**Kick-off: radio-controlled pallet shuttle**

A rental firm that hires equipment to warehouses needs a pallet shuttle: a battery cart that runs in the rails of a deep-lane rack, drives under a pallet, lifts it, carries it either way along the lane and sets it down. Its units change sites often and are handled roughly by drivers who don't own them. We plan 300 a year.

Pallets are 1200 x 1000 mm, with the 1200 across the lane, and weigh up to 1500 kg. Every unit must pass a proof lift at 125% before delivery.

The rack is given. The rails' inner lips are 882 mm apart and turn down 20 mm from the running faces. The pallet seats lie 163 mm above the running faces, with their inner edges 1040 mm apart. Below the running faces, 80 mm is free between the lips.

With its load surface down, the cart needs at least 5 mm of air under a seated pallet. Raised, it must hold the pallet at least 30 mm above the seats, after no more than 3 s. It may be 1250 mm long and weigh 300 kg.

It should travel at 0.9 m/s empty and 0.7 m/s loaded. One charge must last 8 hours at 25 pallets an hour, each carried 20 m, with 20 m back empty. The sites' chargers are 25.6 V nominal. One person must be able to swap the battery without tools, so it may weigh 15 kg.

Lanes are up to 40 m long, and the operator stands in the aisle with a handset. The cart must stop by itself short of the next pallet and of the end stops on the rails. It needs an emergency stop at its aisle end, to EN ISO 13850.

Trucks lift it out of one lane and carry it to the next on forks 45 mm thick and 370 mm apart between centres, and may set it down 8 mm off the lane's middle. A rescue cart must be able to hook a dead unit and pull it out.

The stores are dry: IP20.

---

**163 mm for everything**

The rack leaves 163 mm between running face and pallet, less 5 mm of air. I gain depth by hanging an 850 mm wide body between the lips, with its belly 23 mm below the running faces. That leaves 57 of the 80 mm there for a truck's forks. The lowered decks then stand 151.5 mm above the running faces, and the battery's handles, the highest point, 155.7 mm.

The wheels are 125 x 50 mm. Wheels of 150 mm would reach 173 mm above the belly, and the lowered deck's underside is at 166. At the 300 kg limit each wheel carries (1500 + 300) / 4 = 450 kg, against a rating of 550. That holds until the load's centre is about 110 mm off along the lane.

**Lifting 15 kN without holding it**

Four screw jacks would need a drive to each corner. Raising 14.7 kN by the least useful 35 mm in 3 s takes 172 W, but trapezoidal screws at 30% efficiency would draw about 570 W. Four hydraulic cylinders would need flow dividers to stay level, and would bring oil into a rental cart.

I choose two cross shafts with a crank at each end. A throw of 22.5 mm gives a 45 mm stroke in half a turn. Both ends of the stroke are dead centres, so the load travels without torque on the gears. Needle track rollers on the cranks run in slotted wear-plate tracks under two side decks.

With 43 kg of decks, mid-stroke asks 1543 x 9.81 x 0.0225, about 340 N m. The rollers run 53.5 mm inboard of each deck's middle, so a centred load tips each of the four lift heads by 3.68 kN x 53.5 mm = 197 N m. Ground 28 mm pins in bushes 74 mm apart take this, at 2.7 kN a bush. Their friction at 0.10 adds about 48 N m, for 388 in all. With the pallet bearing on the decks' outer edges I expect 450 to 470.

At 470 N m each roller bears 470 / (4 x 0.0225) = 5.2 kN, 43 mm out from its crank's inner face. Shaft ends of 25 mm would have an estimated fatigue safety of only 1.3 at the cranks' keys, and a break would drop a corner of the load. The ends are therefore 35 mm thick, as in the bearings. That makes them (35 / 25)³ = 2.7 times as strong in bending, and brings the safety there to about 3.5. The shafts are weaker at the front sprocket's key, where the chain bends the 40 mm bar too. The stress there swings by about 80 MPa each way, against 125 in a 25 mm end, which gives about 1.9. At the bearings the 35 mm ends swing by about 84. The safety there and at the crank pins has to be worked out before release. With the pins only 22.5 mm off the axis, a 35 mm bore can't go right through a crank, so it stops 6 mm short of the outer face.

A 3 s stroke at 388 N m needs about 500 W from the motor, so 400 W is too little. A 700 W servo at 3000 rpm drives a 140:1 planetary reducer and chains of 13 to 25 teeth, 269:1 in all. The motor could give 2.23 x 269 x 0.82 = 492 N m. The reducer limits this to 480 rated, and the peak is 640.

**Keeping two shafts in phase**

A second gearmotor of the same size would add about 12 kg and need electronic synchronising. Instead, one pinion with two rows of teeth drives a 10B chain to each shaft. At rated torque each chain pulls 240 / 0.0633 = 3.8 kN. If one shaft took everything, 7.6 kN would act 46 mm out on the reducer's 25 mm shaft, at about 230 MPa. A second plate therefore carries a 6008 bearing at the pinion's outer end.

**One driven axle**

Rolling 1740 kg at a coefficient of 0.02 takes 341 N, or 21 N m at the axle. Speeding up at 0.3 m/s² raises that to 54. The same servo with a 16:1 reducer and an 08B chain gives 36 N m rated and 100 peak. The driven wheels need a friction of only 863 N / 8.5 kN = 0.10, so driving the second axle would gain nothing.

The axles are 40 mm bars of 42CrMo4 in 6207 bearings. The near bearing is fixed and the far one floats 2 mm each way. The gearmotor hangs on a swing plate that tensions its chain.

**Being dropped between the rails**

Four steel rollers, 880 mm over all, run against the lips with 1 mm of play a side. A 10 mm cone under each leads the cart in from up to 11 mm off centre. Rubber strips under the belly, 370 mm between centres, grip the forks. Aerial and charge gauge sit between the forks.

**A battery one person can swap**

Each pallet takes about 8.5 kJ of rolling and lifting. At an assumed 75% efficiency and 25 an hour that is 79 W, and the controls add 48. Eight hours need about 1000 Wh. In lead-acid at 35 Wh/kg that would weigh about 29 kg.

Eight lithium iron phosphate cells of 52 Ah give 25.6 V and 1331 Wh in a 13 kg pack. It drops into a flared well, where its plug meets a socket with floating poles.

**Frame and processes at 300 a year**

The frame is a weldment of laser-cut and folded steel: S355 walls of 8 mm, a 4 mm floor and cross members on both sides of each lift shaft. A casting this size would need a large pattern and thicker walls. Housing seats are bored before welding, and mandrels in the jig line them up.

Axles, cranks, pins and housings are turned from bar. The lift shafts are made from bar bought quenched and tempered. Deck beams are folded S355 under embossed aluminium treads. The buffers are rubber moulded onto steel plates. Gearmotors, wheels, chains, bearings, drives and sensors are bought.

**Seeing, stopping and wiring**

Range finders at both ends measure the way to the next pallet. The controls slow the cart to 0.2 m/s before a pallet or a lane's end, and corner sensors set the gap. A bare pallet shows only 1.2 m off. Loaded, slowing at 0.3 m/s² takes 1.0 m, but empty 2.0, so the empty cart must brake harder. The range finders look up at pallets, over the end stops, so the travel encoder's count also slows every run to the aisle, from 3 m before the lane's end. Coming down from 1.1 m/s at 0.3 m/s² takes 2.0 m, and a millimetre of tyre squash can put the count out by 0.6 m in 40. Until the cart has found that end of the lane, it creeps. In an empty lane the range finders miss the far end too. Inward the cart therefore runs fast only to 3 m short of the deepest point it has reached in that lane, and creeps beyond. Its first run through an empty lane of 40 m takes 40 / 0.2 = 200 s. Two stop buttons on the rear face open a two-channel relay, which cuts torque, brakes' supply and contactor. The buttons stand 3 mm behind the buffers' faces. The controls take no command unless both rail sensors see a rail, because the gaps under raised decks can pinch.

No cable moves with the decks. The battery's leads pass through the rear lift chain's loop in a steel conduit, and a square tube round the idler axle carries the long control leads.

**Order of assembly and service**

Into the coated frame go guide rollers, lift motor, lift shafts, guides and lift chains, then electrics, axles, wheels and travel drive. The decks space the guide pins before each second guide block is tightened. Cover and battery come last.

The cover has four screws. Each wheel comes off through its deck's arch after one screw.

**Check against the brief**

- Air under the pallet: met under a flat one, 7.3 mm at the handles. How far a loaded pallet sags there is to be tested. Over 2.3 mm, the handles must sit lower.
- Lift: 33.5 mm above the seats in 2.7 s at full speed. The time is met with ramps of up to 0.3 s at each end. Tyre squash and deck sag may take 3.5 mm of the height, to be tested.
- Rack: met. The cart is 1008 mm wide between seats 1040 apart, and 23 mm deep in 80.
- Length: met, 1134 mm.
- Mass: estimated at 240 kg. The pieces may add up to some 20 more, still under 300; to be weighed.
- Payload: met by calculation, but for the fatigue of shafts and crank pins. The 125% lift needs about 485 N m for a moment, or up to 590 at the decks' outer edges, against a 640 peak; to be tested on every unit.
- Speed: met, 1.1 m/s empty. Loaded it is set to 0.8.
- Eight hours: about 8.4 with new cells, as the cart takes no new pallet below 20% charge; to be tested. Once they lose 5% it falls short, so they must be larger.
- Charger voltage: met, 8 x 3.2 = 25.6 V. Battery: met, 13 kg, without tools.
- Handset over 40 m: to be tested. Each cart comes with a 433 MHz handset, bought as a pair with its receiver.
- Automatic stopping: missed at the end stops, which the buffers meet as drawn. A sensor must see them first; which one has to be worked out. Stopping short of pallets, and EN ISO 13850: to be tested.
- Forks: met, 57 mm of room for 45.
- Setting down 8 mm off: the cones reach 11 mm. Whether the cart slides home off its rubber strips is to be tested.
- Rescue: missed when loaded. Tow slots are in the rear face only, and the brakes have no hand release. A loaded dead unit drags its driven tyres, about 4 kN at a friction of 0.5; a 300 kg rescue cart grips with 1.5 at most. Its hook must release the travel brake, and it must then brake for both. Whether the hook pulls a cable to the brake or feeds its coil has to be worked out with the rescue cart, and then tested.
- IP20: missed by the shell, as a 12.5 mm ball passes the 44 x 26 mm tow slots. Such gaps must be closed, or all live parts shrouded, and then tested.
- Rough handling: not shown. Set-down shocks have to be worked out.

Other weak spots, of which the first two hold up release:

- The buffers suit 0.2 m/s. A loaded hit at 0.8 carries 16 times the energy, and at the aisle it could throw the load at the operator. The slow-down there is to be tested also with a range finder covered. Only the encoder's count sees that end coming; a second device must back it.
- A flat obstacle would reach the stop buttons once the buffers give 3 mm, and a loaded touch at 0.2 m/s may squeeze the buffers by 7. The buttons must sit over 4 mm deeper.
- The lift has no hard stop. A loaded overrun pulls the slack chain runs taut against their idlers. Their posts hold 7.5 kN, against 3 asked.
- Only the welding jig keeps the axle seats in line. Each frame must be gauged.
- Out of its rails the cart stands on its belly. Two timbers come with it, 70 mm high and 800 long. On a floor the driver must set it down on them, one on each side of the forks, or the forks can't be drawn out.

The change to the travel brake isn't in the model that follows, and holds up its release. Handset and timbers aren't in it either.

design.py (build123d, millimetres) builds the pieces and their assembly, and ends with product, the parts list, where each made piece names the folder of its shop programs. Its other words: bodies: what moves as one, the first standing still; joins: how the copies of a body hold; joints: a tree, each at 0 in the pose drawn; stops: copies that meet at the end of a range; loops: pins that close a linkage; couples: gears, screws, belts and cables; rolls: how it runs on the floor; cables: drawn only; order: each copy with the way it comes from, and how far; show: about six seconds of the product at work; along: threaded on before the wire is fixed; carries: the load of its use; yearly: how many are made in a year; spec: the ratings, loads, sizes and flows of such a product; drives: what moves each axis; tools: tool points with their payload. Part 1 of 5:

FILE: design.py
"""Two-way radio pallet shuttle for 1500 kg. x runs along the lane (front at -x), y across it, z = 0 is the belly."""

import math

from build123d import *


X, Y, Z = Vector(1, 0, 0), Vector(0, 1, 0), Vector(0, 0, 1)
ON = (Align.CENTER, Align.CENTER, Align.MIN)
UNDER = (Align.CENTER, Align.CENTER, Align.MAX)

# Threads, ISO 261 coarse: pitch and clearance hole. Keys, DIN 6885 A: width, height, depth in the shaft, depth in the hub
PITCH = {3: 0.5, 4: 0.7, 5: 0.8, 6: 1, 8: 1.25, 10: 1.5, 12: 1.75}
CLEAR = {3: 3.4, 4: 4.5, 5: 5.5, 6: 6.6, 8: 9, 10: 11, 12: 13.5}
KEYS = {20: (6, 6, 3.5, 2.8), 25: (8, 7, 4, 3.3), 30: (8, 7, 4, 3.3), 35: (10, 8, 5, 3.3), 40: (12, 8, 5, 3.3)}
SINK = 2.24  # countersink over the thread's diameter, ISO 10642
SLIP = 0.02  # off a shaft, where a keyed hub slides on
TIGHT = 0.01  # on a shaft, k6, under a bearing
HUB_PLAY = 0.04  # of a bought sprocket's H7 bore on drawn bar h9
LEAD_IN = 0.5
EDGE_BREAK = 0.3  # on the cut edges of the outer sheets, where a hand meets them
DOWEL_D, DOWEL_L, DOWEL_OUT = 6, 20, 8  # ISO 2338, and how far each stands out
DOWEL_TIGHT, DOWEL_FREE, DOWEL_DRILL = DOWEL_D - 0.02, DOWEL_D + 0.03, DOWEL_D - 0.2

# Body
END_X = 545  # outer faces of the end panels
END_T = 5
END_TOP = 163
END_HALF = 495
EAR_BOTTOM = 33  # the ears of the end panels reach out over the rails
FLANGE_NARROW, FLANGE_WIDE = 37, 57  # top flange under the decks, and under the cover
BODY_HALF = 425  # the lower body hangs between the rails
WALL_T = 8
WALL_TOP, WALL_LOW = 156, 138  # at the axles, and under the lift heads
INSIDE_X, INSIDE_Y = END_X - END_T, BODY_HALF - WALL_T
SKID_T, SKID_L, SKID_W, SKID_CORNER, SKID_Y = 4, 1040, 100, 10, 185  # rubber strips, which grip the forks
EDGE_Z = 2  # all steel ends above the strips' underside
FLOOR_T = 4
FLOOR_TOP = SKID_T + FLOOR_T
CROSS_T, CROSS_LOW = 5, 120
BAY = (192, 345)  # each lift shaft lies between two cross members
CHAIN_WAY_Y, CHAIN_WAY_W = 50, 56
CHAIN_WAYS = ((14, 70), (101, 155))
LIGHT_Y, LIGHT_W, LIGHT_H = 205, 150, 95  # lightening windows
WAY_Y, WAY_Z, WAY_D = 335, 32, 32  # cable ways along both sides
BEARING_PLATE_Y, BEARING_PLATE_T = 301, 15
MOTOR_PLATE_Y, MOTOR_PLATE_T = -12, 8  # its face toward the gearmotors
OUTRIGGER_Y, OUTRIGGER_T = -80, 8  # a second plate, beyond the lift chains; its face toward them
WINDOW_X, WINDOW_Y, WINDOW_L, WINDOW_W = 513, 131, 92, 20  # pallet sensors look up through these
TRIM_SLOT_X, TRIM_SLOT_Y, TRIM_SLOT = 521, (455, 483), (14, 6)
RANGE_Z, RANGE_SLOT = 122, (76, 32)
LANE_Y, LANE_Z, LANE_D = 296, 106, 28
LOOK_Y, LOOK_Z, LOOK_SLOT = 465, 135, (28, 14)
PANEL_Y, STOP_Z, KEY_Z, PANEL_HOLE = 370, 118, 58, 22.5  # 22 mm controls on the rear face, IEC 60947-5-1
STOP_RECESS, STOP_HOLE, STOP_TRAVEL = 20, 46, 5  # the stop buttons stay behind the buffers' faces
BRACKET_W, BRACKET_H, BRACKET_T = 60, 56, 3
AERIAL_D, MIDDLE_Y, MIDDLE_Z = 12, 70, 64  # aerial and charge gauge stand between the forks
TOW_Y, TOW_Z, TOW_SLOT = 285, 42, (44, 26)  # for the hooks of a rescue cart
COVER_L, COVER_W, COVER_T = 1068, 644, 2
COVER_SCREW_X, COVER_SCREW_Y = 526, 304
NOTCH_X, NOTCH_W = 497, 126
BUFFER, BUFFER_H, BUFFER_Y, BUFFER_Z = 64, 22, 458, 66  # the lane's ends are met at creep speed, 0.2 m/s
BUFFER_PITCH, BUFFER_RECESS, BUFFER_RECESS_H, BUFFER_WELL = 46, 38, 12, 10
BUFFER_PLATE_T = 5
GUSSET, GUSSET_TOE, GUSSET_T, GUSSET_Z = 20, 4, 5, 62  # behind each front buffer
LEDGE_L, LEDGE_W, LEDGE_T, LEDGE_Z, LEDGE_PITCH, LEDGE_SCREW_X = 2 * (BUFFER_Y - BODY_HALF), 20, 5, 46.5, 44, -3
EAR_PLATE, EAR_PLATE_Y, EAR_PLATE_Z, EAR_PLATE_PITCH = (32, 42), 455, 76, 20

# Running gear
AXLE_X, AXLE_Z = 414, 85.5
WHEEL_D, WHEEL_W, WHEEL_FACE = 125, 50, 500
DISC_D = 106
HUB_L, RECESS_D = 30, 92
CAP_D, CAP_T, CAP_CHAMFER = 46, 4, 2
CAP_PILOT_D, CAP_PILOT = 29.8, 1.5
AXLE_D, WHEEL_SEAT_D, AXLE_HALF, AXLE_THREAD = 40, 30, 498, 18
WHEEL_BEARING = (35, 72, 17)  # 6207
ABUTMENT = (35.05, 45, 2.5)  # support ring DIN 988, between the axle's shoulder and each bearing
HOUSING_D, HOUSING_T, HOUSING_PCD, HOUSING_SCREWS = 124, 12, 104, 6
BOSS_D, BOSS_H, LIP_D, LIP_T = 88, 41.5, 62, 3
PILOT_D, PILOT_L, PILOT_PLAY = 86, 7, 0.05  # the axle's sprocket passes this hole
RING_D, RING_T, RING_SLOT = 75, 2.5, 2.65  # groove for a circlip DIN 472, 72 x 2.5
SHIM_T, SHIM_BORE = 2, 56  # two rings fix each near bearing; the far ones have none, and float by as much
BEARING_Z = BOSS_H - LIP_T - SHIM_T - WHEEL_BEARING[2]
RING_Z = BEARING_Z - SHIM_T
BEARING_Y = BODY_HALF + BEARING_Z
SHOULDER_Y = BEARING_Y - ABUTMENT[2]
SPACER_D, SPACER_BORE, SPACER_L = 44, 35.2, WHEEL_FACE - HUB_L - BEARING_Y - WHEEL_BEARING[2]
WHEEL_SEAT_Y = WHEEL_FACE - HUB_L - 0.5
WHEEL_KEY_L, WHEEL_KEY_Y = 20, 484
GUIDE_X, GUIDE_Y, GUIDE_D = 428, 395, 90  # rollers on the rails' inner lips, 880 over all
GUIDE_CONE = 10  # leads the shuttle in between the rails as it is set down
GUIDE_BEARING = (15, 35, 15.9)  # 3202
GUIDE_LIP_D, GUIDE_LIP_T = 30, 3  # the lip lies under the outer ring, and takes the blow of a rail from below
GUIDE_RING_D, GUIDE_RING_T, GUIDE_RING_SLOT = 37, 1.5, 1.6  # the roller hangs on the outer ring by a circlip DIN 472, 35 x 1.5
GUIDE_BOSS_D, GUIDE_RING_EDGE = 42, 3  # a boss inside the wall carries the groove
POST_HEAD_D, POST_RING_T, POST_THREAD = 21, 6, 16
GUIDE_NOTCH, GUIDE_H = (84, 24), 20.5
GUIDE_RING_Z = GUIDE_LIP_T + GUIDE_BEARING[2]
ROLLER_LUG, LUG_RELIEF = (90, 42, 10), (50, 3)  # each roller hangs under one; the relief clears a housing screw

# Chains to ISO 606: pitch, roller, width inside, width over an inner link, pin, pin length, plate height, tooth width
CHAIN_08B = (12.7, 8.51, 7.75, 11.3, 4.45, 17, 11.8, 7.2)
CHAIN_10B = (15.875, 10.16, 9.65, 13.28, 5.08, 19.6, 14.7, 9.1)
TOOTH_RELIEF = (1.5, 5)  # off each side of a tooth at its tip, and how far down it runs out

SERVO_SIDE, SERVO_L = 80, 160  # one motor for both drives
LARGE_WASHER = (8.4, 24, 2)  # ISO 7093 M8
PLAIN_WASHER = (8.4, 16, 1.6)  # ISO 7089 M8

# Travel drive
TRAVEL_CHAIN_Y = -37
TRAVEL_TEETH, TRAVEL_LINKS, TRAVEL_SPROCKET_L, TRAVEL_HUBS = (17, 19), 62, 30, (52, 60)
TRAVEL_X = (TRAVEL_LINKS - sum(TRAVEL_TEETH) / 2) * CHAIN_08B[0] / 2 - AXLE_X
TRAVEL_PILOT, TRAVEL_PCD, TRAVEL_SHAFT = 80, 100, 20  # size 90 planetary reducer
SWING_W, SWING_T, SWING_TOP, SWING_FOOT = 96, 10, 133, 16  # the gearmotor's plate, and its reach above and below the pivot
PIVOT_D, PIVOT_BORE, PIVOT_DROP, CLAMP_R, CLAMP_ANGLES = 10, 10.1, 58, 120, (-6, 14)  # both clamp screws lie on the motor's side
SWING = (-1, 8)  # degrees; takes up 16 mm of chain, 2 %
AXLE_KEY_L, AXLE_KEY_Y = 28, -26.5
AXLE_GROOVE_D, AXLE_GROOVE_W, AXLE_CLIP_T = 37.5, 1.85, 1.75  # the sprocket stops on a circlip DIN 471, 40 x 1.75

# Lift
STROKE = 45
THROW = STROKE / 2
LIFT_X = sum(BAY) / 2
LIFT_TEETH, LIFT_LINKS, LIFT_SPROCKET_L, LIFT_HUBS = (13, 25), 54, 30, (47, 80)
LIFT_CHAIN_Y = (-63, -37)  # to the front and to the rear shaft
LIFT_PILOT, LIFT_PCD, LIFT_SHAFT, LIFT_SHAFT_L, LIFT_SHOULDER = 80, 100, 25, 55, (35, 5)  # size 120 planetary reducer with its stock shaft
PINION_Y = MOTOR_PLATE_Y - LIFT_SHOULDER[1]  # one pinion with a row of teeth for each chain stops on the shaft's shoulder
PINION_HUB_L, JOURNAL_L = 62, 16
PINION_BEARING = (40, 68, 15)  # 6008 on the pinion's journal, so that both chains pull between two bearings
OUTBOARD_D, OUTBOARD_T, OUTBOARD_PCD, OUTBOARD_LIP = 116, 8, 100, (62, 2)  # flange of its housing
OUTBOARD_BOSS_D, OUTBOARD_BOSS_L, OUTBOARD_FLOAT = 80, 12, 1  # the housing centres itself on the bearing before its screws are drawn
OUTBOARD_H, OUTBOARD_RING_D = 13, 71  # its outer boss has the groove for a circlip DIN 472, 68 x 2.5
ACCESS_D = 20  # the reducer's screws pass the outrigger
SHAFT_D, SHAFT_SEAT_D, SHAFT_KEY_L = 40, 35, 50  # under the sprocket, and in bearings and cranks
SHAFT_TAPER = (245, 255)  # from the bar down to each bearing's seat
CRANK_SEAT_L, CRANK_HOLE_D = 26, 16  # each crank stops on the shaft's end, behind its pin; only a small hole goes on through the cheek
COLLAR_D, COLLAR_W, COLLAR_SCREW_L = 63, 18, 12  # each sprocket stops on a set collar DIN 705 A 40
UNIT_SIDE, UNIT_PITCH, UNIT_FLANGE, UNIT_MIDDLE = 117, 92, 16, 19  # flanged bearing unit UCF207
UNIT_RIM, UNIT_GRUB_Z, UNIT_GRUB_L = 46.1, 38.4, 6
UNIT_CORNER = (UNIT_SIDE - UNIT_PITCH) / 2
CRANK_Y, CRANK_D, CRANK_W, CRANK_KEY_L = 318, 68, 32, 22
PIN_D, PIN_L, PIN_GROOVE_D, PIN_GROOVE_W = 17, 24, 16.2, 1.1  # groove for a circlip DIN 471, 17 x 1
UNDERCUT_R, UNDERCUT_L, UNDERCUT_DEPTHS = 1.2, 4, (0.4, 0.2)  # DIN 509 F 1.2 x 0.4 at each pin's root, into pin and cheek
UNDERCUT_ANGLES = (15, 3)  # it runs out on the cheek at the turning tool's clearance, in place of the standard's 8 degrees
ROLLER_D, ROLLER_W, ROLLER_EDGE = 40, 21, 0.3  # track roller NATR17, and the chamfer of its bore
ROLLER_Z = AXLE_Z - THROW
HEAD_X = 266
HEAD_SCREW_Y = (360, 410)
HEAD_L, HEAD_Y, HEAD_T = 124, (340, 427), 25
TRACK_Y, TRACK_T, TRACK_BELOW, TRACK_SLOT, TRACK_RUN = 361.5, 20, 33, 40.3, 56
TRACK_PITCH, TRACK_THREAD, TRACK_WINDOW = 80, 20, (50, 26)
TRACK_DOWEL_PITCH, TRACK_FOOT_W, TRACK_FOOT_GAP = 108, 15, 1.5  # the feet keep a track upright until its head is on
COUNTERBORE_D, COUNTERBORE_H = 17.5, 11
GUIDE_PIN_X, GUIDE_PIN_D, GUIDE_PIN_FILLET = -25, 28, 2.5  # ground to h6
FLANGE_D, FLANGE_T, FLANGE_PCD, FLANGE_ROOM = 58, 9.5, 42, 0.5  # each pin is one piece with a flange, which lies in a pocket under the head
SPIGOT_D, SPIGOT_L, FLANGE_COUNTERBORE = 16, 6, (14.5, 8.5)
FLANGE_POCKET_H = FLANGE_T + FLANGE_ROOM  # the flange lies sunk, so the track seats on the head alone
FLANGE_DROP = HEAD_T - FLANGE_POCKET_H
PIN_WAY_D = 32  # the lowered pins reach into the floor
BLOCK_L, BLOCK_W, BLOCK_H = 75, 40, 100
BLOCK_PITCH, BLOCK_SCREW_Z = 50, 53
BLOCK_DOWEL_PITCH, BLOCK_DOWEL_DROP, BLOCK_FLOAT = 54, 8, 1  # each block hangs by two dowels in notches of the wall
GUIDE_PIN_Y = INSIDE_Y - BLOCK_W / 2
BUSH_D, BUSH_L, BUSH_SPAN, BUSH_PLAY, BUSH_PRESS = 32, 15, 74, 0.08, 0.04
TENSION_X, TENSION_Z = 80, 34  # an idler's axis with a new chain
TENSION_RANGE = (12, 39)  # from 22 mm of wear taken up, 2.6 %, to 3 mm of slack for joining the chain
IDLER_TEETH, IDLER_BEARING = 13, (17, 40, 12)  # on a 6203
TENSION_REACH = MOTOR_PLATE_Y - MOTOR_PLATE_T - LIFT_CHAIN_Y[1]  # the rear idler stands on the motor plate, the front one on the outrigger
TENSION_COLLAR_D, TENSION_STEP, TENSION_END = 40, (23, 1), 3
THICK_WASHER = (13, 35, 5)  # DIN 6340 M12, over each post's slot
FLAG_Y, FLAG_D, FLAG_BORE, FLAG_W, FLAG_SCREW_L, SWITCH_GAP = 108, 60, 40.1, 16, 30, 2
FLAG_POCKET = (8.5, 2)  # in the shaft; places and clocks a flag by its screw

# Decks
DECK_Y, DECK_W, DECK_L, DECK_T, BEAM_TOP = 415, 178, 1006, 5, 171
SKIRT_H, SKIRT_BEND, ARCH_R, ARCH_BLEND = 55, 7.5, 71, 10
INNER_SKIRT_H = 48
HEAD_TOP = BEAM_TOP - DECK_T
STIFFENER_L, STIFFENER_H, STIFFENER_Z = 570, 50, 101
GUARD_L, GUARD_H, GUARD_T, GUARD_Y = 690, 78, 2, 429  # still laps the wall when the deck is up, and keeps fingers from the cranks
GUARD_SCREWS = [(x, -GUARD_H / 2) for x in (-250, 0, 250)]  # behind the stiffener; they hold the blank while its edges are broken
TREAD_L, TREAD_T, TREAD_NOTCH = 1038, 2.5, (15, 12)
TREAD_HOLE_D = 20
TREAD_SCREW_X, TREAD_SCREW_Y = (-490, -163, 163, 490), 42.5
BAR_L, BAR_W, BAR_H, BAR_PITCH = 23, 5.4, 1, 9.2
CELL_PITCH, CELL_ROWS, CELL_COLUMNS = 20, 8, 51
DECK_TOP = BEAM_TOP + TREAD_T + BAR_H

# Battery
BATTERY_Y = -186
LID_X, LID_L, LID_W, LID_T, LID_Z = 6, 340, 184, 2, 166.5
HANDLE_X, HANDLE_PLATE, HANDLE_PIVOT = 115, (60, 76, 4), 17
BAIL_D, BAIL_W, BAIL_L = 5, 56, 36
HANDLE_PITCH = (16, 66)
OPENING, PLUG_NOTCH, SCREW_NOTCH = (298, 164), (28, 72), (26, 4)  # in the cover; the notches pass the plug and the lid's screws
CASE_X, CASE_L, CASE_W, CASE_T = -10, 290, 156, 1.5
WELL_T, WELL_H, WELL_PLAY = 2, 20, 1
FLARE_L, FLARE_ANGLE, FLARE_GAP = 18, 30, 96  # the well's rim leads the case in, and leaves a gap for the socket
FLARE_NOTCH = 190  # the rim also clears the pinion's housing and the front idler's bolt
CASE_Z = FLOOR_TOP + WELL_T
CASE_H = LID_Z - CASE_Z
CASE_VENT, CASE_VENTS, CASE_VENT_PITCH, CASE_VENT_Z = (18, 5), 7, 12, 150  # slots in the end away from the plug let a cell's gas out
ANGLE_L, ANGLE_LEG, ANGLE_PITCH, ANGLE_SCREW = 260, 20, 140, 13
ANGLE_PLAY, ANGLE_TOE, ANGLE_TOE_BEND = 1.2, 9, 20  # of both legs in the case, before the coat; each toe is bent inward and leads the lid in
PEG_HOLE = 7.5  # two screws draw the lid to the near wall; the heads of two more seat on the far leg, and stand as pegs in the far wall
CELL, CELLS, POLE_Y, POLE_H = (28, 148, 115), 8, 52, 4
PAD, PAD_CORNER, PAD_GAP = (146, 113, 1.5), 3, 1  # foam on both faces of each cell, squeezed by a third; it takes up their swelling
CELL_STEP = CELL[0] + PAD_GAP
STACK_L = CELLS * CELL_STEP + PAD_GAP
LINER_L, LINER_T = 283, 1.5
END_PLATE_W, END_PLATE_T = 149, 3  # between the stack and the case's ends, so that the case straps the stack
END_PLATE_H = (CASE_L - STACK_L) / 2 - CASE_T
CELL_Z = CASE_Z + CASE_T + LINER_T
CELL_TOP = CELL_Z + CELL[2]
POLE_Z = CELL_TOP + POLE_H
HOLD_L, HOLD_W, HOLD_T, HOLD_ARM, HOLD_NOTCH = 280, 64, 8, (22, 152), (24, 18)  # the hold-down; its arms lie under the lid's angles
HOLD_SCREW_X, HOLD_SCREW_Y, VENT_W = 132, 22, 12
HOLD_TOP = CELL_TOP + HOLD_T
LINK_W, LINK_T, TAP_W, TAP_Y, TAP_D = 18, 2, 7, 13.5, 2  # each link has a tab for its sense lead
POLE_WASHER = (6.4, 14, 1.5)  # conical spring washer DIN 6796 M6, pressed flat
BMS_SIZE, BMS_PITCH, BMS_Y, BMS_SPACER = (104, 60, 12), (4 * CELL_STEP, 48), 39, (4.3, 8, 10)  # beside the cells' vents, on spacers
FINGER_W = 9  # two fingers of the hold-down reach between the links and carry the board's outer side
FUSE_REACH, FUSE_SIZE = 10, (18, 20, 20)  # the fuse stands on the plus pole
PLUG_X, PLUG_Z, PLUG_PITCH, PLUG_SIZE, PLUG_SLOT = 152, 144, 48, (60, 80, 26), (36, 14)
SOCKET_TOP, SOCKET_W, SOCKET_PITCH = 76, 18, 76
PLUG_GAP, POLE_PITCH, POLE_PIN_L = 2, 32, 16  # the case stands in its well, never on the socket
DATA_PINS, DATA_PIN_L = (-4, 0, 4), 10
CONDUIT_AT, CONDUIT_D, CONDUIT_WALL, CONDUIT_L = (153, -10, 67), 30, 2, 85  # takes the battery's leads through the loop of the rear lift chain
END_BUSH_GRIP = 0.6  # of the rubber grommet in each end of the conduit

# Sensors and controls
SHEET_T = 2  # galvanised brackets and trays
EAR_T = 4  # mounting ears of the bought units
CLINCH_HOLE = 5.4  # for a self-clinching nut M4
BAR_X, BAR_HALF, BAR_TOP, BAR_FOOT = 496, 320, 150, 32  # the sensor bar behind each end panel
BAR_SCREW_X, BAR_SCREW_Y = 22, (-280, -140, 140, 280)
PALLET_Z, BOX_Z, SENSOR_PITCH, BOX_PITCH = 132, 28, 20, 160
STUB_DROP, STUB_HOLE = 9, 12  # each sensor's socket points inward through the bar
PORT_ROW, PORT_STEP = 21, 20  # the junction box stands on the bar's inner face, with its ports up
RANGE_TILT, TAB_Z, TAB_W, RANGE_UP = 10, 93, 80, 22  # the range finder looks up at the next pallet, from 1.2 m to 0.4 m away
SADDLE_Y, SADDLE_Z = 200, 91
CORNER_Y, CORNER_X, CORNER_Z = 448, (-535, -482), (60, 148)  # the plate in each corner; the rear ones and their sensors lie behind deck and wheel
CORNER_POSTS = ((-492, 135), (-492, 75))
LOOK_AT, LOOK_TILT, LOOK_PITCH = (-521, 113), 45, 13
LOOK_LENS_D, LOOK_LENS_PITCH = 4, 7  # both beams pass the 6.4 that the slot leaves clear at this tilt
LOOK_LEAD_Z, LOOK_SLEEVE, LOOK_BEND = 18, 3, 27  # its lead leaves the back, and turns into the plate this far behind the sensor's middle
CORNER_WAY = (LOOK_AT[0] + LOOK_BEND * math.sin(math.radians(LOOK_TILT)), LOOK_AT[1] - LOOK_BEND * math.cos(math.radians(LOOK_TILT)))
PLATE_WAY, WALL_WAY = (16, 12), (20, 15)  # hole and bore of the grommets there; an M8 plug passes, in the wall beside another lead
RAIL_SENSOR_X, RAIL_SENSOR_Z, RAIL_SENSOR_PITCH = 510, 43, 30
TRAY_TOP, TRAY_FOOT = 22, 22
POWER_TRAY = (124, 165, 116, 290)  # middle x and y, width, length of the raised part
CONTROL_TRAY = (407, 0, 106, 590)
DRIVES_AT, DRIVE_SIZE, DRIVE_PITCH = ((150, 190), (95, 210)), (34, 160, 80), 176  # travel and lift
DRIVE_PORTS = {"plus": -70, "minus": -57, "U": -40, "V": -28, "W": -16, "bus": 6, "safe": 24, "logic": 36, "brake": 48, "encoder": 68}  # along a drive's top
DRIVE_ENDS = {"bus": (7, 15), "safe": (-7, 15), "logic": (0, 29), "chopper": (0, 43)}  # across and up its end face
CONTACTOR_AT, SMALL_FUSE_AT, PRECHARGE_AT = (152, 55), (92, 50), (92, 92)
RESISTOR_Y, RESISTOR_SIZE, RESISTOR_PITCH = 375, (150, 50, 30), 166  # the floor is its heat sink
THERMAL_X, THERMAL_D, THERMAL_H, THERMAL_SINK = 55, 15, 10, 2  # the thermal switch in its back
CONTACTOR_PITCH, SMALL_FUSE_PITCH = 52, 36
CONVERTER_Y, RELAY_Y, RECEIVER_Y, UNIT_EARS = 240, 135, -220, 92
CARD_Y, CARD_L, CARD_W, CARD_T, CARD_HOLE = -40, 190, 100, 1.6, 3.2
CARD_HOLES = [(x, y) for x in (-90, -8, 90) for y in (-45, 45)]
STANDOFF_L, STANDOFF_D = 10, 4.2
CARD_Z = TRAY_TOP - SHEET_T + STANDOFF_L
HEADER_H = 9.9  # of the card's latched headers, Micro-Fit 3.0
CARD_PLUGS = {  # middle of each plug on the card
    "supply": (72, 42), "bus": (50, 42), "lift switches": (20, 42), "front sensors": (-60, 42),
    "relay": (72, -42), "rear sensors": (40, -42), "panel": (10, -42), "radio": (-62, -42),
}
TUBE, TUBE_WALL, TUBE_L = 50, 2, 820  # a square tube guards the idler axle, and carries the control wiring on its sides
TUBE_PILOT, TUBE_SCREW_Z = 3.3, 17  # tapping screws 4.2, whose tips pass above and below the axle
LEG_Y, LEG_W, LEG_T, LEG_FOOT, LEG_SCREW_X, LEG_PITCH = 333, 28, 3, 24, 16, 14  # its two brackets
CLIP_W, CLIP_T, CLIP_GAP, CLIP_REACH, CLIP_TOE = 10, 1.2, 0.2, 8, 5  # nylon P-clip: band, gap of its legs, from the lead to the screw and on to the end
LEAD_D, TRUNK_D, RUN_Z = 5, 8, 6  # each side of the tube has a run above and one below the axle's height
CLIPS = {  # for each size of lead: (side of the tube, run): where its clips stand along the axle
    LEAD_D: {(-1, 1): (60, 165, 270), (-1, -1): (75, 135, 220, 295), (1, -1): (-280, -180, -80, 215, 285)},
    TRUNK_D: {(-1, -1): (-250, -160), (1, 1): (50, 135)},
}


def frame(origin, z=Z, x=None):
    return Location(Plane(origin, x_dir=x, z_dir=z))


def drill(d, depth):
    """A hole down from each current location."""
    Cylinder(d / 2, depth, align=UNDER, mode=Mode.SUBTRACT)


def tap(d, depth):
    """A blind thread, drilled three pitches deeper."""
    drill(d, depth)
    drill(round(d - PITCH[d] + 0.01, 1), depth + 3 * PITCH[d])


def sink(d, depth):
    """A clearance hole, countersunk for ISO 10642."""
    drill(CLEAR[d], depth)
    Cone(0, SINK * d / 2, SINK * d / 2, align=UNDER, mode=Mode.SUBTRACT)


def dowel_hole(d, depth):
    """Reamed, in a blind hole that is drilled a little deeper."""
    drill(d, depth)
    drill(DOWEL_DRILL, depth + 2)


def groove(z, outside, d):
    """The section of a circlip's groove, to extrude from z."""
    with BuildSketch(Plane.XY.offset(z)) as section:
        Circle(outside / 2 + 1)
        Circle(d / 2, mode=Mode.SUBTRACT)
    return section.sketch


def keyseat(shaft_d, at, length):
    """A closed keyway in the +x side of a shaft along z."""
    width, _, depth, _ = KEYS[shaft_d]
    with BuildSketch(Plane((shaft_d / 2 - depth, 0, at), x_dir=Z, z_dir=X)) as seat:
        SlotOverall(length, width)
    return seat.sketch


def keyway(bore):
    """The section of a hub's keyway, toward +x."""
    with BuildSketch() as way:
        Rectangle(bore / 2 + KEYS[bore][3], KEYS[bore][0], align=(Align.MIN, Align.CENTER))
    return way.sketch


def half_section(*corners):
    """A turned outline from (diameter, z) corners, to revolve about z."""
    with BuildSketch(Plane.XZ) as section:
        with BuildLine():
            Polyline([(d / 2, z) for d, z in corners], close=True)
        make_face()
    return section.sketch


def folded(plane, t, *corners, radius=None):
    """The section of a bent sheet, of inside radius t if none is given. The corners trace one face; the metal lies to their left."""
    points, radius = [Vector(p) for p in corners], radius or t
    ways = [(b - a).normalized() for a, b in zip(points, points[1:])]
    lefts = [Vector(-w.Y, w.X) * t for w in ways]
    others = [points[0] + lefts[0], *(p + (a + b) / (1 + a.dot(b) / t**2) for p, a, b in zip(points[1:], lefts, lefts[1:])), points[-1] + lefts[-1]]
    with BuildSketch(plane) as section:
        with BuildLine():
            Polyline(points + others[::-1], close=True)
        make_face()
        for p, q, a, b in zip(points[1:], others[1:], ways, ways[1:]):
            outer, inner = (p, q) if a.cross(b).Z > 0 else (q, p)
            fillet(section.vertices().sort_by_distance(outer)[0], radius + t)
            fillet(section.vertices().sort_by_distance(inner)[0], radius)
    return section.sketch


def pitch_radius(chain, teeth):
    return chain[0] / 2 / math.sin(math.pi / teeth)


def tip_radius(chain, teeth):
    return pitch_radius(chain, teeth) + 0.34 * chain[1]


def tooth_gap(chain, teeth):
    """Half of the gap on +x, to ISO 606: its root, the end of the roller's seat, and the flank's end just beyond the tip."""
    p, seat, flank = pitch_radius(chain, teeth), 0.505 * chain[1], 0.12 * chain[1] * (teeth + 2)
    span, reach = math.radians(70 - 45 / teeth), tip_radius(chain, teeth) + 0.3
    end, centre = (Vector(p - r * math.cos(span), r * math.sin(span)) for r in (seat, seat + flank))
    turn = math.atan2(centre.Y, centre.X) - math.acos((centre.length**2 + reach**2 - flank**2) / (2 * centre.length * reach))
    return Vector(p - seat, 0), end, Vector(math.cos(turn), math.sin(turn)) * reach


def tooth_gaps(chain, teeth):
    """The section of all gaps; one lies on -x."""
    (root, end, tip), beyond = tooth_gap(chain, teeth), tip_radius(chain, teeth) + 2
    with BuildSketch() as gap:
        with BuildLine():
            ThreePointArc(end, root, (end.X, -end.Y))
            Polyline(end, tip, (beyond, tip.Y), (beyond, -tip.Y), (tip.X, -tip.Y), (end.X, -end.Y))
        make_face()
    with BuildSketch() as gaps:
        with PolarLocations(0, teeth, start_angle=180):
            add(gap.sketch)
    return gaps.sketch


def mirrored(*values):
    return [s * v for v in values for s in (-1, 1)]


def circle_of(pcd, count, start):
    return [(pcd / 2 * math.cos(a), pcd / 2 * math.sin(a)) for a in (math.radians(start + 360 * k / count) for k in range(count))]


# Frame: one weldment


FOOT_M4 = [
    *((s * (BAR_X - BAR_SCREW_X), y) for s in (-1, 1) for y in BAR_SCREW_Y),
    *((x + u, y + v) for x, y, w, l in (POWER_TRAY, CONTROL_TRAY) for u in mirrored(w / 2 - 15) for v in mirrored(l / 2 + TRAY_FOOT - 8)),
]
HOLDER_M4 = [*((PLUG_X, BATTERY_Y + v) for v in mirrored(SOCKET_PITCH / 2)), *((u, RESISTOR_Y) for u in mirrored(RESISTOR_PITCH / 2))]
LEG_M4 = [(AXLE_X + TUBE / 2 + LEG_SCREW_X, y + v) for y in mirrored(LEG_Y) for v in mirrored(LEG_PITCH / 2)]
FLOOR_M4 = FOOT_M4 + HOLDER_M4 + LEG_M4
PIN_WAYS = [(s * (x + GUIDE_PIN_X), -s * GUIDE_PIN_Y) for s in (-1, 1) for x in mirrored(HEAD_X)]


def make_floor():
    with BuildPart() as floor:
        with BuildSketch():
            Rectangle(2 * INSIDE_X, 2 * INSIDE_Y)
            with GridLocations(2 * GUIDE_X, 2 * GUIDE_Y, 2, 2):
                Circle(GUIDE_D / 2 + 2, mode=Mode.SUBTRACT)
            with Locations(PIN_WAYS):
                Circle(PIN_WAY_D / 2, mode=Mode.SUBTRACT)
            with Locations(FLOOR_M4):
                Circle(4 / 2, mode=Mode.SUBTRACT)
        extrude(amount=FLOOR_T)
    return floor.part


def make_fork_skid():
    with BuildPart() as skid:
        with BuildSketch():
            RectangleRounded(SKID_L, SKID_W, SKID_CORNER)
        extrude(amount=SKID_T)
    return skid.part


WALL_M8 = [(x + u, AXLE_Z + v) for x in mirrored(AXLE_X) for u, v in circle_of(HOUSING_PCD, HOUSING_SCREWS, 30)]
WALL_M5 = [(x, z) for u, z in CORNER_POSTS for x in mirrored(u)]
WALL_M4 = [(x + u, RAIL_SENSOR_Z) for x in mirrored(RAIL_SENSOR_X) for u in mirrored(RAIL_SENSOR_PITCH / 2)]
BLOCK_SCREW_X = [x + GUIDE_PIN_X + u for x in mirrored(HEAD_X) for u in mirrored(BLOCK_PITCH / 2)]
BLOCK_DOWEL_X = [x + GUIDE_PIN_X + u for x in mirrored(HEAD_X) for u in mirrored(BLOCK_DOWEL_PITCH / 2)]
# The first notch places its block along the wall; the second block floats until the deck has spaced the pins
WALL_NOTCHES = list(zip(BLOCK_DOWEL_X, [DOWEL_D + 0.05] + 3 * [DOWEL_D + 2 * BLOCK_FLOAT]))


def wall_notch(x, width):
    with BuildSketch() as notch:
        with Locations((x, WALL_LOW)):
            RectangleRounded(width, 2 * BLOCK_DOWEL_DROP + DOWEL_D, 2.5)
    return notch.sketch


def make_side_wall(notches=WALL_NOTCHES):
    with BuildPart() as wall:
        with BuildSketch() as outline:
            with Locations((0, EDGE_Z)):
                Rectangle(2 * INSIDE_X, WALL_TOP - EDGE_Z, align=(Align.CENTER, Align.MIN))
            fillet(outline.vertices().group_by(Axis.Y)[-1], END_T)  # clear of the panels' bends
            with Locations((0, WALL_TOP)):
                RectangleRounded(2 * BAY[1] - 10, 2 * (WALL_TOP - WALL_LOW), 5, mode=Mode.SUBTRACT)
            with GridLocations(2 * GUIDE_X, 0, 2, 1):
                RectangleRounded(GUIDE_NOTCH[0], 2 * GUIDE_NOTCH[1], 4, mode=Mode.SUBTRACT)
            for d, spots in (
                (PILOT_D, [(x, AXLE_Z) for x in mirrored(AXLE_X)]),
                (CLEAR[12], [(x, BLOCK_SCREW_Z) for x in BLOCK_SCREW_X]),
                (WALL_WAY[0], [(x, CORNER_WAY[1]) for x in mirrored(CORNER_WAY[0])]),
                (8, WALL_M8), (5, WALL_M5), (4, WALL_M4),
            ):
                with Locations(spots):
                    Circle(d / 2, mode=Mode.SUBTRACT)
            for x, width in notches:
                add(wall_notch(x, width), mode=Mode.SUBTRACT)
        extrude(amount=WALL_T)
    return wall.part


def make_roller_lug():
    """The roller's post stands on the origin; the wall lies toward -y."""
    length, width, thick = ROLLER_LUG
    with BuildPart() as lug:
        with BuildSketch() as outline:
            with Locations((0, GUIDE_Y - INSIDE_Y)):
                Rectangle(length, width, align=(Align.CENTER, Align.MIN))
                RectangleRounded(LUG_RELIEF[0], 2 * LUG_RELIEF[1], 2, mode=Mode.SUBTRACT)
            fillet(outline.vertices().group_by(Axis.Y)[-1], 20)
            Circle(GUIDE_BEARING[0] / 2, mode=Mode.SUBTRACT)
        extrude(amount=thick)
    return lug.part


def make_cross_member():
    with BuildPart() as member:
        with BuildSketch():
            Rectangle(2 * INSIDE_Y, CROSS_LOW - FLOOR_TOP, align=(Align.CENTER, Align.MIN))
            Rectangle(COVER_W - 4, END_TOP - FLOOR_TOP, align=(Align.CENTER, Align.MIN))
            for low, high in CHAIN_WAYS:
                with Locations([(y, (low + high) / 2 - FLOOR_TOP) for y in mirrored(CHAIN_WAY_Y)]):
                    RectangleRounded(CHAIN_WAY_W, high - low, 5, mode=Mode.SUBTRACT)
            with Locations([(y, AXLE_Z - FLOOR_TOP) for y in mirrored(LIGHT_Y)]):
                RectangleRounded(LIGHT_W, LIGHT_H, 25, mode=Mode.SUBTRACT)
            with Locations([(y, AXLE_Z - FLOOR_TOP) for y in mirrored(FLAG_Y)]):
                Circle(12.5 / 2, mode=Mode.SUBTRACT)
            with Locations([(y, WAY_Z - FLOOR_TOP) for y in mirrored(WAY_Y)]):
                Circle(WAY_D / 2, mode=Mode.SUBTRACT)
        extrude(amount=CROSS_T)
    return member.part


NEST = UNIT_PITCH / 2 + (UNIT_CORNER + DOWEL_D / 2) * math.sqrt(0.5)
NEST_PINS = [(x, -NEST) for x in mirrored(NEST)]  # a bearing unit's lower corners settle between these


def make_bearing_plate():
    with BuildPart() as plate:
        with BuildSketch():
            Rectangle(BAY[1] - BAY[0], END_TOP - FLOOR_TOP)
            with Locations((0, END_TOP - AXLE_Z)):  # the shaft drops in from above
                SlotCenterToCenter(2 * (END_TOP - AXLE_Z), SHAFT_SEAT_D + 15, rotation=90, mode=Mode.SUBTRACT)
            with GridLocations(UNIT_PITCH, UNIT_PITCH, 2, 2):
                Circle(12 / 2, mode=Mode.SUBTRACT)
            with Locations(NEST_PINS):
                Circle(DOWEL_TIGHT / 2, mode=Mode.SUBTRACT)
        extrude(amount=BEARING_PLATE_T)
    return plate.part


def swung(radius, angle):
    """A point about the swing plate's pivot, from the travel motor's axis; the angle leans away from the axle."""
    return (radius * math.sin(math.radians(angle)), radius * math.cos(math.radians(angle)) - PIVOT_DROP)


def tension_slot(side):
    """Each idler presses its chain's slack run inward: the front one from below, the rear one from above."""
    with BuildSketch() as slot:
        with Locations((side * TENSION_X, side * sum(TENSION_RANGE) / 2)):
            SlotCenterToCenter(TENSION_RANGE[1] - TENSION_RANGE[0], CLEAR[12], rotation=90)
    return slot.sketch


CONDUIT_HOLE = (CONDUIT_AT[0], CONDUIT_AT[2] - AXLE_Z)
LIFT_MOTOR_SCREWS = circle_of(LIFT_PCD, 4, 45)
TRAVEL_MOTOR_SCREWS = circle_of(TRAVEL_PCD, 4, 45)
PIVOT, CLAMPS = swung(0, 0), [swung(CLAMP_R, angle) for angle in CLAMP_ANGLES]
MOTOR_PLATE_M8 = [(TRAVEL_X + u, v) for u, v in (PIVOT, *CLAMPS)]


def make_motor_plate():
    back, ahead = (TRAVEL_X + swung(PIVOT_DROP, angle)[0] for angle in SWING)
    with BuildPart() as plate:
        with BuildSketch():
            Rectangle(2 * (BAY[0] - CROSS_T), END_TOP - FLOOR_TOP)
            Circle(LIFT_PILOT / 2 + 0.15, mode=Mode.SUBTRACT)
            with Locations(LIFT_MOTOR_SCREWS):
                Circle(CLEAR[10] / 2, mode=Mode.SUBTRACT)
            with Locations(((back + ahead) / 2, 0)):  # the travel pinion passes
                SlotCenterToCenter(ahead - back, TRAVEL_PILOT, mode=Mode.SUBTRACT)
            with Locations(MOTOR_PLATE_M8):
                Circle(8 / 2, mode=Mode.SUBTRACT)
            add(tension_slot(1), mode=Mode.SUBTRACT)
            with Locations(CONDUIT_HOLE):
                Circle(CONDUIT_D / 2 + 0.15, mode=Mode.SUBTRACT)
        extrude(amount=MOTOR_PLATE_T)
    return plate.part


OUTBOARD_SCREWS = circle_of(OUTBOARD_PCD, 4, 0)


def make_outrigger():
    """Carries the pinion's outboard bearing and the front idler; the pinion passes its hole."""
    with BuildPart() as plate:
        with BuildSketch():
            Rectangle(2 * (BAY[0] - CROSS_T), END_TOP - FLOOR_TOP)
            Circle(OUTBOARD_BOSS_D / 2 + OUTBOARD_FLOAT, mode=Mode.SUBTRACT)
            with PolarLocations(LIFT_PCD / 2 - ACCESS_D / 2, 4, start_angle=45):
                SlotCenterToCenter(ACCESS_D, ACCESS_D, mode=Mode.SUBTRACT)
            with Locations(OUTBOARD_SCREWS):
                Circle(8 / 2, mode=Mode.SUBTRACT)
            add(tension_slot(-1), mode=Mode.SUBTRACT)
            with Locations(CONDUIT_HOLE):
                Circle(CONDUIT_D / 2 + 0.15, mode=Mode.SUBTRACT)
        extrude(amount=OUTRIGGER_T)
    return plate.part


def make_swing_plate():
    """Carries the travel gearmotor on z = 0, and swings on the motor plate to tension the chain."""
    half, foot = SWING_W / 2, -PIVOT_DROP - SWING_FOOT
    with BuildPart() as plate:
        with BuildSketch() as outline:
            Polygon((-SWING_FOOT, foot), (SWING_FOOT, foot), (half, -half), (half, SWING_TOP), (-half, SWING_TOP), (-half, -half), align=None)
            with Locations(PIVOT):
                Circle(SWING_TOP, mode=Mode.INTERSECT)
            fillet(outline.vertices(), 6)
            Circle(TRAVEL_PILOT / 2 + 0.15, mode=Mode.SUBTRACT)
            with Locations(PIVOT):
                Circle(PIVOT_BORE / 2, mode=Mode.SUBTRACT)
            for angle in CLAMP_ANGLES:
                middle = angle - sum(SWING) / 2
                with Locations(swung(CLAMP_R, middle)):
                    SlotCenterToCenter(CLAMP_R * math.radians(SWING[1] - SWING[0]), SWING_T, rotation=-middle, mode=Mode.SUBTRACT)
        extrude(amount=SWING_T)
        with Locations([(x, y, SWING_T) for x, y in TRAVEL_MOTOR_SCREWS]):
            sink(6, SWING_T)
    return plate.part


def make_conduit():
    with BuildPart() as conduit:
        Cylinder(CONDUIT_D / 2, CONDUIT_L, align=ON)
        Hole(CONDUIT_D / 2 - CONDUIT_WALL)
    return conduit.part


BUFFER_SCREWS = [(y + u, BUFFER_Z + v) for y in mirrored(BUFFER_Y) for u in mirrored(BUFFER_PITCH / 2) for v in mirrored(BUFFER_PITCH / 2)]
EAR_PLATE_SCREWS = [(y, EAR_PLATE_Z + v) for y in mirrored(EAR_PLATE_Y) for v in mirrored(EAR_PLATE_PITCH / 2)]


def end_panel():
    """What both ends share. The outer face lies on x = 0 and the flange points to +x."""
    with BuildPart() as panel:
        extrude(folded(Plane.XZ, END_T, (FLANGE_WIDE, END_TOP), (0, END_TOP), (0, EDGE_Z)), amount=END_HALF, both=True)
        with BuildSketch(Plane.YZ):
            with GridLocations(2 * END_HALF, 0, 2, 1):
                RectangleRounded(2 * (END_HALF - BODY_HALF), 2 * EAR_BOTTOM, 3)
            with Locations((0, RANGE_Z)):
                SlotOverall(*RANGE_SLOT)
            with Locations([(y, LANE_Z) for y in mirrored(LANE_Y)]):
                Circle(LANE_D / 2)
            with Locations([(y, LOOK_Z) for y in mirrored(LOOK_Y)]):
                SlotOverall(*LOOK_SLOT)
            with Locations(BUFFER_SCREWS):
                Circle(5 / 2)
        extrude(amount=END_T, mode=Mode.SUBTRACT)
        with BuildSketch(Plane.XY.offset(END_TOP)):
            with Locations([(FLANGE_WIDE, y) for y in mirrored(END_HALF)]):
                RectangleRounded(2 * (FLANGE_WIDE - FLANGE_NARROW), 2 * END_HALF - COVER_W, 3)
            with Locations([(END_X - WINDOW_X, y) for y in mirrored(WINDOW_Y)]):
                RectangleRounded(WINDOW_W, WINDOW_L, 2)
            with Locations([(END_X - COVER_SCREW_X, y) for y in mirrored(COVER_SCREW_Y)]):
                Circle(5 / 2)
        extrude(amount=-END_T, mode=Mode.SUBTRACT)
        corners = [e for e in panel.edges().filter_by(GeomType.LINE) if abs(e.length - END_T) < 0.01 and abs(e.center().Y) > END_HALF - 0.01]
        fillet([e for e in corners if e.center().Z < EAR_BOTTOM + 0.01 or e.center().X > FLANGE_NARROW - 0.01], 3)
    return panel.part


def make_front_panel():
    with BuildPart() as panel:
        add(end_panel())
        with BuildSketch(Plane.XY.offset(END_TOP)):
            with Locations([(END_X - TRIM_SLOT_X, y) for y in mirrored(*TRIM_SLOT_Y)]):
                SlotOverall(*TRIM_SLOT)
        extrude(amount=-END_T, mode=Mode.SUBTRACT)
    return panel.part


def make_rear_panel():
    with BuildPart() as panel:
        add(end_panel())
        with BuildSketch(Plane.YZ):
            for z, d in ((STOP_Z, STOP_HOLE), (KEY_Z, PANEL_HOLE)):
                with Locations([(y, z) for y in mirrored(PANEL_Y)]):
                    Circle(d / 2)
            for y, d in ((MIDDLE_Y, AERIAL_D + 0.5), (-MIDDLE_Y, PANEL_HOLE)):
                with Locations((y, MIDDLE_Z)):
                    Circle(d / 2)
            with Locations([(y, TOW_Z) for y in mirrored(TOW_Y)]):
                SlotOverall(*TOW_SLOT)
            with Locations(EAR_PLATE_SCREWS):
                Circle(4 / 2)
        extrude(amount=END_T, mode=Mode.SUBTRACT)
    return panel.part


def make_stop_bracket():
    """The button seats on z = 0; the legs stand on the inside of the rear panel."""
    half, rise = BRACKET_W / 2, STOP_RECESS - END_T
    with BuildPart() as bracket:
        extrude(folded(Plane.XZ, BRACKET_T, (-half, rise), (-half, -BRACKET_T), (half, -BRACKET_T), (half, rise)), amount=BRACKET_H / 2, both=True)
        drill(PANEL_HOLE, BRACKET_T)
    return bracket.part


def make_ear_gusset():
    with BuildPart() as gusset:
        with BuildSketch():
            Polygon((0, 0), (GUSSET, 0), (GUSSET, GUSSET_TOE), (GUSSET_TOE, GUSSET), (0, GUSSET), align=None)
        extrude(amount=GUSSET_T)
    return gusset.part


LEDGE_M4 = [(LEDGE_SCREW_X, y) for y in mirrored(LEDGE_PITCH / 2)]


def make_sensor_ledge():
    with BuildPart() as ledge:
        with BuildSketch():
            Rectangle(LEDGE_W, LEDGE_L)
            with Locations(LEDGE_M4):
                Circle(4 / 2, mode=Mode.SUBTRACT)
        extrude(amount=LEDGE_T)
    return ledge.part


def folded_box(length, width, height, t, flare=None):
    """An open box on z = 0 with four folded sides and relieved corners. flare: how far its rim reaches out and up."""
    with BuildPart() as box:
        for plane, across, along in ((Plane.XZ, length, width), (Plane.YZ, width, length)):
            side = [(across / 2, 0), (across / 2, height), *([(across / 2 + flare[0], height + flare[1])] if flare else [])]
            extrude(folded(plane, t, *((-u, v) for u, v in side[::-1]), *side), amount=along / 2 - 2 * t, both=True)
    return box.part


def make_battery_well():
    room, lean = 2 * (WELL_PLAY + WELL_T), math.radians(FLARE_ANGLE)
    with BuildPart() as well:
        add(folded_box(CASE_L + room, CASE_W + room, WELL_H, WELL_T, (FLARE_L * math.sin(lean), FLARE_L * math.cos(lean))))
        with Locations((CASE_L / 2, 0, WELL_H - 2 * WELL_T)):
            Box(2 * FLARE_L, FLARE_GAP, 2 * FLARE_L, align=ON, mode=Mode.SUBTRACT)
        with Locations((0, CASE_W / 2, WELL_H - 2 * WELL_T)):
            Box(FLARE_NOTCH, 2 * FLARE_L, 2 * FLARE_L, align=ON, mode=Mode.SUBTRACT)
    return well.part

# Cover and buffers


def make_top_cover():
    with BuildPart() as cover:
        with BuildSketch():
            RectangleRounded(COVER_L, COVER_W, 4)
            with GridLocations(COVER_L, 2 * WINDOW_Y, 2, 2):
                RectangleRounded(COVER_L - 2 * NOTCH_X, NOTCH_W, 2, mode=Mode.SUBTRACT)
            with Locations((CASE_X, BATTERY_Y)):
                RectangleRounded(*OPENING, 3, mode=Mode.SUBTRACT)
            with Locations((CASE_X + OPENING[0] / 2, BATTERY_Y)):
                RectangleRounded(2 * PLUG_NOTCH[0], PLUG_NOTCH[1], 3, mode=Mode.SUBTRACT)
            with Locations([(CASE_X + x, BATTERY_Y) for x in mirrored(ANGLE_PITCH / 2)]):
                RectangleRounded(SCREW_NOTCH[0], OPENING[1] + 2 * SCREW_NOTCH[1], 3, mode=Mode.SUBTRACT)
            with GridLocations(2 * COVER_SCREW_X, 2 * COVER_SCREW_Y, 2, 2):
                Circle(CLEAR[5] / 2, mode=Mode.SUBTRACT)
        extrude(amount=COVER_T)
    return cover.part


def make_buffer_plate():
    with BuildPart() as plate:
        with BuildSketch():
            RectangleRounded(BUFFER, BUFFER, 3)
            with GridLocations(BUFFER_PITCH, BUFFER_PITCH, 2, 2):
                Circle(CLEAR[5] / 2, mode=Mode.SUBTRACT)
        extrude(amount=BUFFER_PLATE_T)
    return plate.part


def make_buffer():
    """Vulcanised onto its plate, which lies under z = 0."""
    height = BUFFER_H - BUFFER_PLATE_T
    with BuildPart() as buffer:
        with BuildSketch():
            RectangleRounded(BUFFER, BUFFER, 3)
        extrude(amount=height, taper=1)
        fillet(buffer.edges().group_by(Axis.Z)[-1], 1.5)
        with Locations((0, 0, height)):
            Cone(BUFFER_RECESS / 2 - 1, BUFFER_RECESS / 2, BUFFER_RECESS_H, align=UNDER, mode=Mode.SUBTRACT)
            with GridLocations(BUFFER_PITCH, BUFFER_PITCH, 2, 2):
                Cone(BUFFER_WELL / 2 - 0.3, BUFFER_WELL / 2, height, align=UNDER, mode=Mode.SUBTRACT)
    return buffer.part


def make_ear_plate():
    """Backs the ear behind each rear buffer."""
    with BuildPart() as plate:
        with BuildSketch():
            RectangleRounded(*EAR_PLATE, 2)
            with GridLocations(0, EAR_PLATE_PITCH, 1, 2):
                Circle(CLEAR[4] / 2, mode=Mode.SUBTRACT)
        extrude(amount=SHEET_T)
    return plate.part


# Running gear

AXLE_END = [  # (diameter, z) from the shoulder outward
    (AXLE_D, SHOULDER_Y - LEAD_IN), (AXLE_D - 2 * LEAD_IN, SHOULDER_Y), (WHEEL_BEARING[0] + TIGHT, SHOULDER_Y),
    (WHEEL_BEARING[0] + TIGHT, WHEEL_SEAT_Y - 1), (WHEEL_BEARING[0] - 2, WHEEL_SEAT_Y), (WHEEL_SEAT_D - SLIP, WHEEL_SEAT_Y),
    (WHEEL_SEAT_D - SLIP, AXLE_HALF - 1), (WHEEL_SEAT_D - 2, AXLE_HALF),
]
AXLE_KEYS = [(AXLE_D, -AXLE_KEY_Y, AXLE_KEY_L), *((WHEEL_SEAT_D, z, WHEEL_KEY_L) for z in mirrored(WHEEL_KEY_Y))]
AXLE_STOP_Z = CHAIN_08B[-1] / 2 - TRAVEL_CHAIN_Y - TRAVEL_SPROCKET_L
AXLE_GROOVES = [AXLE_STOP_Z - AXLE_GROOVE_W]


def make_axle():
    with BuildPart() as axle:
        revolve(half_section((0, -AXLE_HALF), *((d, -z) for d, z in AXLE_END[::-1]), *AXLE_END, (0, AXLE_HALF)), Axis.Z)
        with Locations(frame(Z * AXLE_HALF), frame(Z * -AXLE_HALF, -Z)):
            tap(8, AXLE_THREAD)
        for z in AXLE_GROOVES:
            extrude(groove(z, AXLE_D, AXLE_GROOVE_D), amount=AXLE_GROOVE_W, mode=Mode.SUBTRACT)
        for d, at, length in AXLE_KEYS:
            extrude(keyseat(d, at, length), amount=d / 2, mode=Mode.SUBTRACT)
    return axle.part


def make_bearing_housing():
    """z = 0 seats on the wall."""
    bore, seat = WHEEL_BEARING[1], BOSS_H - LIP_T
    with BuildPart() as housing:
        revolve(half_section(
            (bore + 2, -PILOT_L), (PILOT_D - 2, -PILOT_L), (PILOT_D - PILOT_PLAY, 1 - PILOT_L), (PILOT_D - PILOT_PLAY, 0),
            (HOUSING_D - 2, 0), (HOUSING_D, 1), (HOUSING_D, HOUSING_T - 1), (HOUSING_D - 2, HOUSING_T),
            (BOSS_D, HOUSING_T), (BOSS_D, BOSS_H - 1), (BOSS_D - 2, BOSS_H), (LIP_D, BOSS_H), (LIP_D, seat), (bore, seat), (bore, 1 - PILOT_L),
        ), Axis.Z)
        with Locations((0, 0, RING_Z)):
            drill(RING_D, RING_SLOT)
        with Locations([(x, y, HOUSING_T) for x, y in circle_of(HOUSING_PCD, HOUSING_SCREWS, 0)]):
            drill(CLEAR[8], HOUSING_T)
    return housing.part


def make_wheel_spacer():
    with BuildPart() as spacer:
        Cylinder(SPACER_D / 2, SPACER_L, align=ON)
        Hole(SPACER_BORE / 2)
    return spacer.part


RIM = [(DISC_D, 0), (DISC_D, -WHEEL_W)]


def make_wheel():
    """z = 0 is the outer face."""
    with BuildPart() as wheel:
        revolve(half_section(
            (WHEEL_SEAT_D + 1, 0), *RIM, (RECESS_D + 2, -WHEEL_W), (RECESS_D, 1 - WHEEL_W), (RECESS_D, -HUB_L),
            (WHEEL_SEAT_D + 2, -HUB_L), (WHEEL_SEAT_D, 1 - HUB_L), (WHEEL_SEAT_D, -LEAD_IN),
        ), Axis.Z)
        extrude(keyway(WHEEL_SEAT_D), amount=-HUB_L, mode=Mode.SUBTRACT)
    return wheel.part


TYRE_DRAFT = 0.3  # the tread falls this much from its middle to each side


def make_tyre():
    """Cast and bonded onto the wheel by the wheel's maker."""
    edge = WHEEL_D - 2 * TYRE_DRAFT
    with BuildPart() as tyre:
        revolve(half_section(*RIM, (edge, -WHEEL_W), (WHEEL_D, -WHEEL_W / 2), (edge, 0)), Axis.Z)
        fillet(tyre.edges().filter_by(GeomType.CIRCLE).group_by(SortBy.RADIUS)[-2], 1.5)
    return tyre.part


def make_wheel_cap():
    with BuildPart() as cap:
        revolve(half_section((0, -CAP_PILOT), (CAP_PILOT_D, -CAP_PILOT), (CAP_PILOT_D, 0), (CAP_D, 0), (CAP_D, CAP_T), (0, CAP_T)), Axis.Z)
        chamfer(cap.edges().group_by(Axis.Z)[-1], CAP_CHAMFER)
        with Locations((0, 0, CAP_T)):
            sink(8, CAP_T + CAP_PILOT)
    return cap.part


GUIDE_SEAT_D = GUIDE_BEARING[1] - 0.02  # N7
GUIDE_TOP = GUIDE_RING_Z + GUIDE_RING_SLOT + GUIDE_RING_EDGE
GUIDE_RIM = [(GUIDE_BOSS_D - 2 * LEAD_IN, GUIDE_TOP), (GUIDE_BOSS_D, GUIDE_TOP - LEAD_IN), (GUIDE_BOSS_D, GUIDE_H), (GUIDE_D - 2 * LEAD_IN, GUIDE_H), (GUIDE_D, GUIDE_H - LEAD_IN)]
GUIDE_SEAT = [(GUIDE_SEAT_D + 2 * LEAD_IN, GUIDE_TOP), (GUIDE_SEAT_D, GUIDE_TOP - LEAD_IN), (GUIDE_SEAT_D, GUIDE_LIP_T), (GUIDE_LIP_D, GUIDE_LIP_T)]


def make_guide_roller():
    with BuildPart() as roller:
        revolve(half_section(*GUIDE_RIM, (GUIDE_D, GUIDE_CONE), (GUIDE_D - 2 * GUIDE_CONE, 0), (GUIDE_LIP_D, 0), *GUIDE_SEAT[::-1]), Axis.Z)
        with Locations((0, 0, GUIDE_RING_Z + GUIDE_RING_SLOT)):
            drill(GUIDE_RING_D, GUIDE_RING_SLOT)
    return roller.part


LUG_Z = GUIDE_RING_Z + POST_RING_T
LUG_TOP = LUG_Z + ROLLER_LUG[2]
POST_H = LUG_TOP - 0.5  # the screw draws head, inner ring and post ring up against the lug
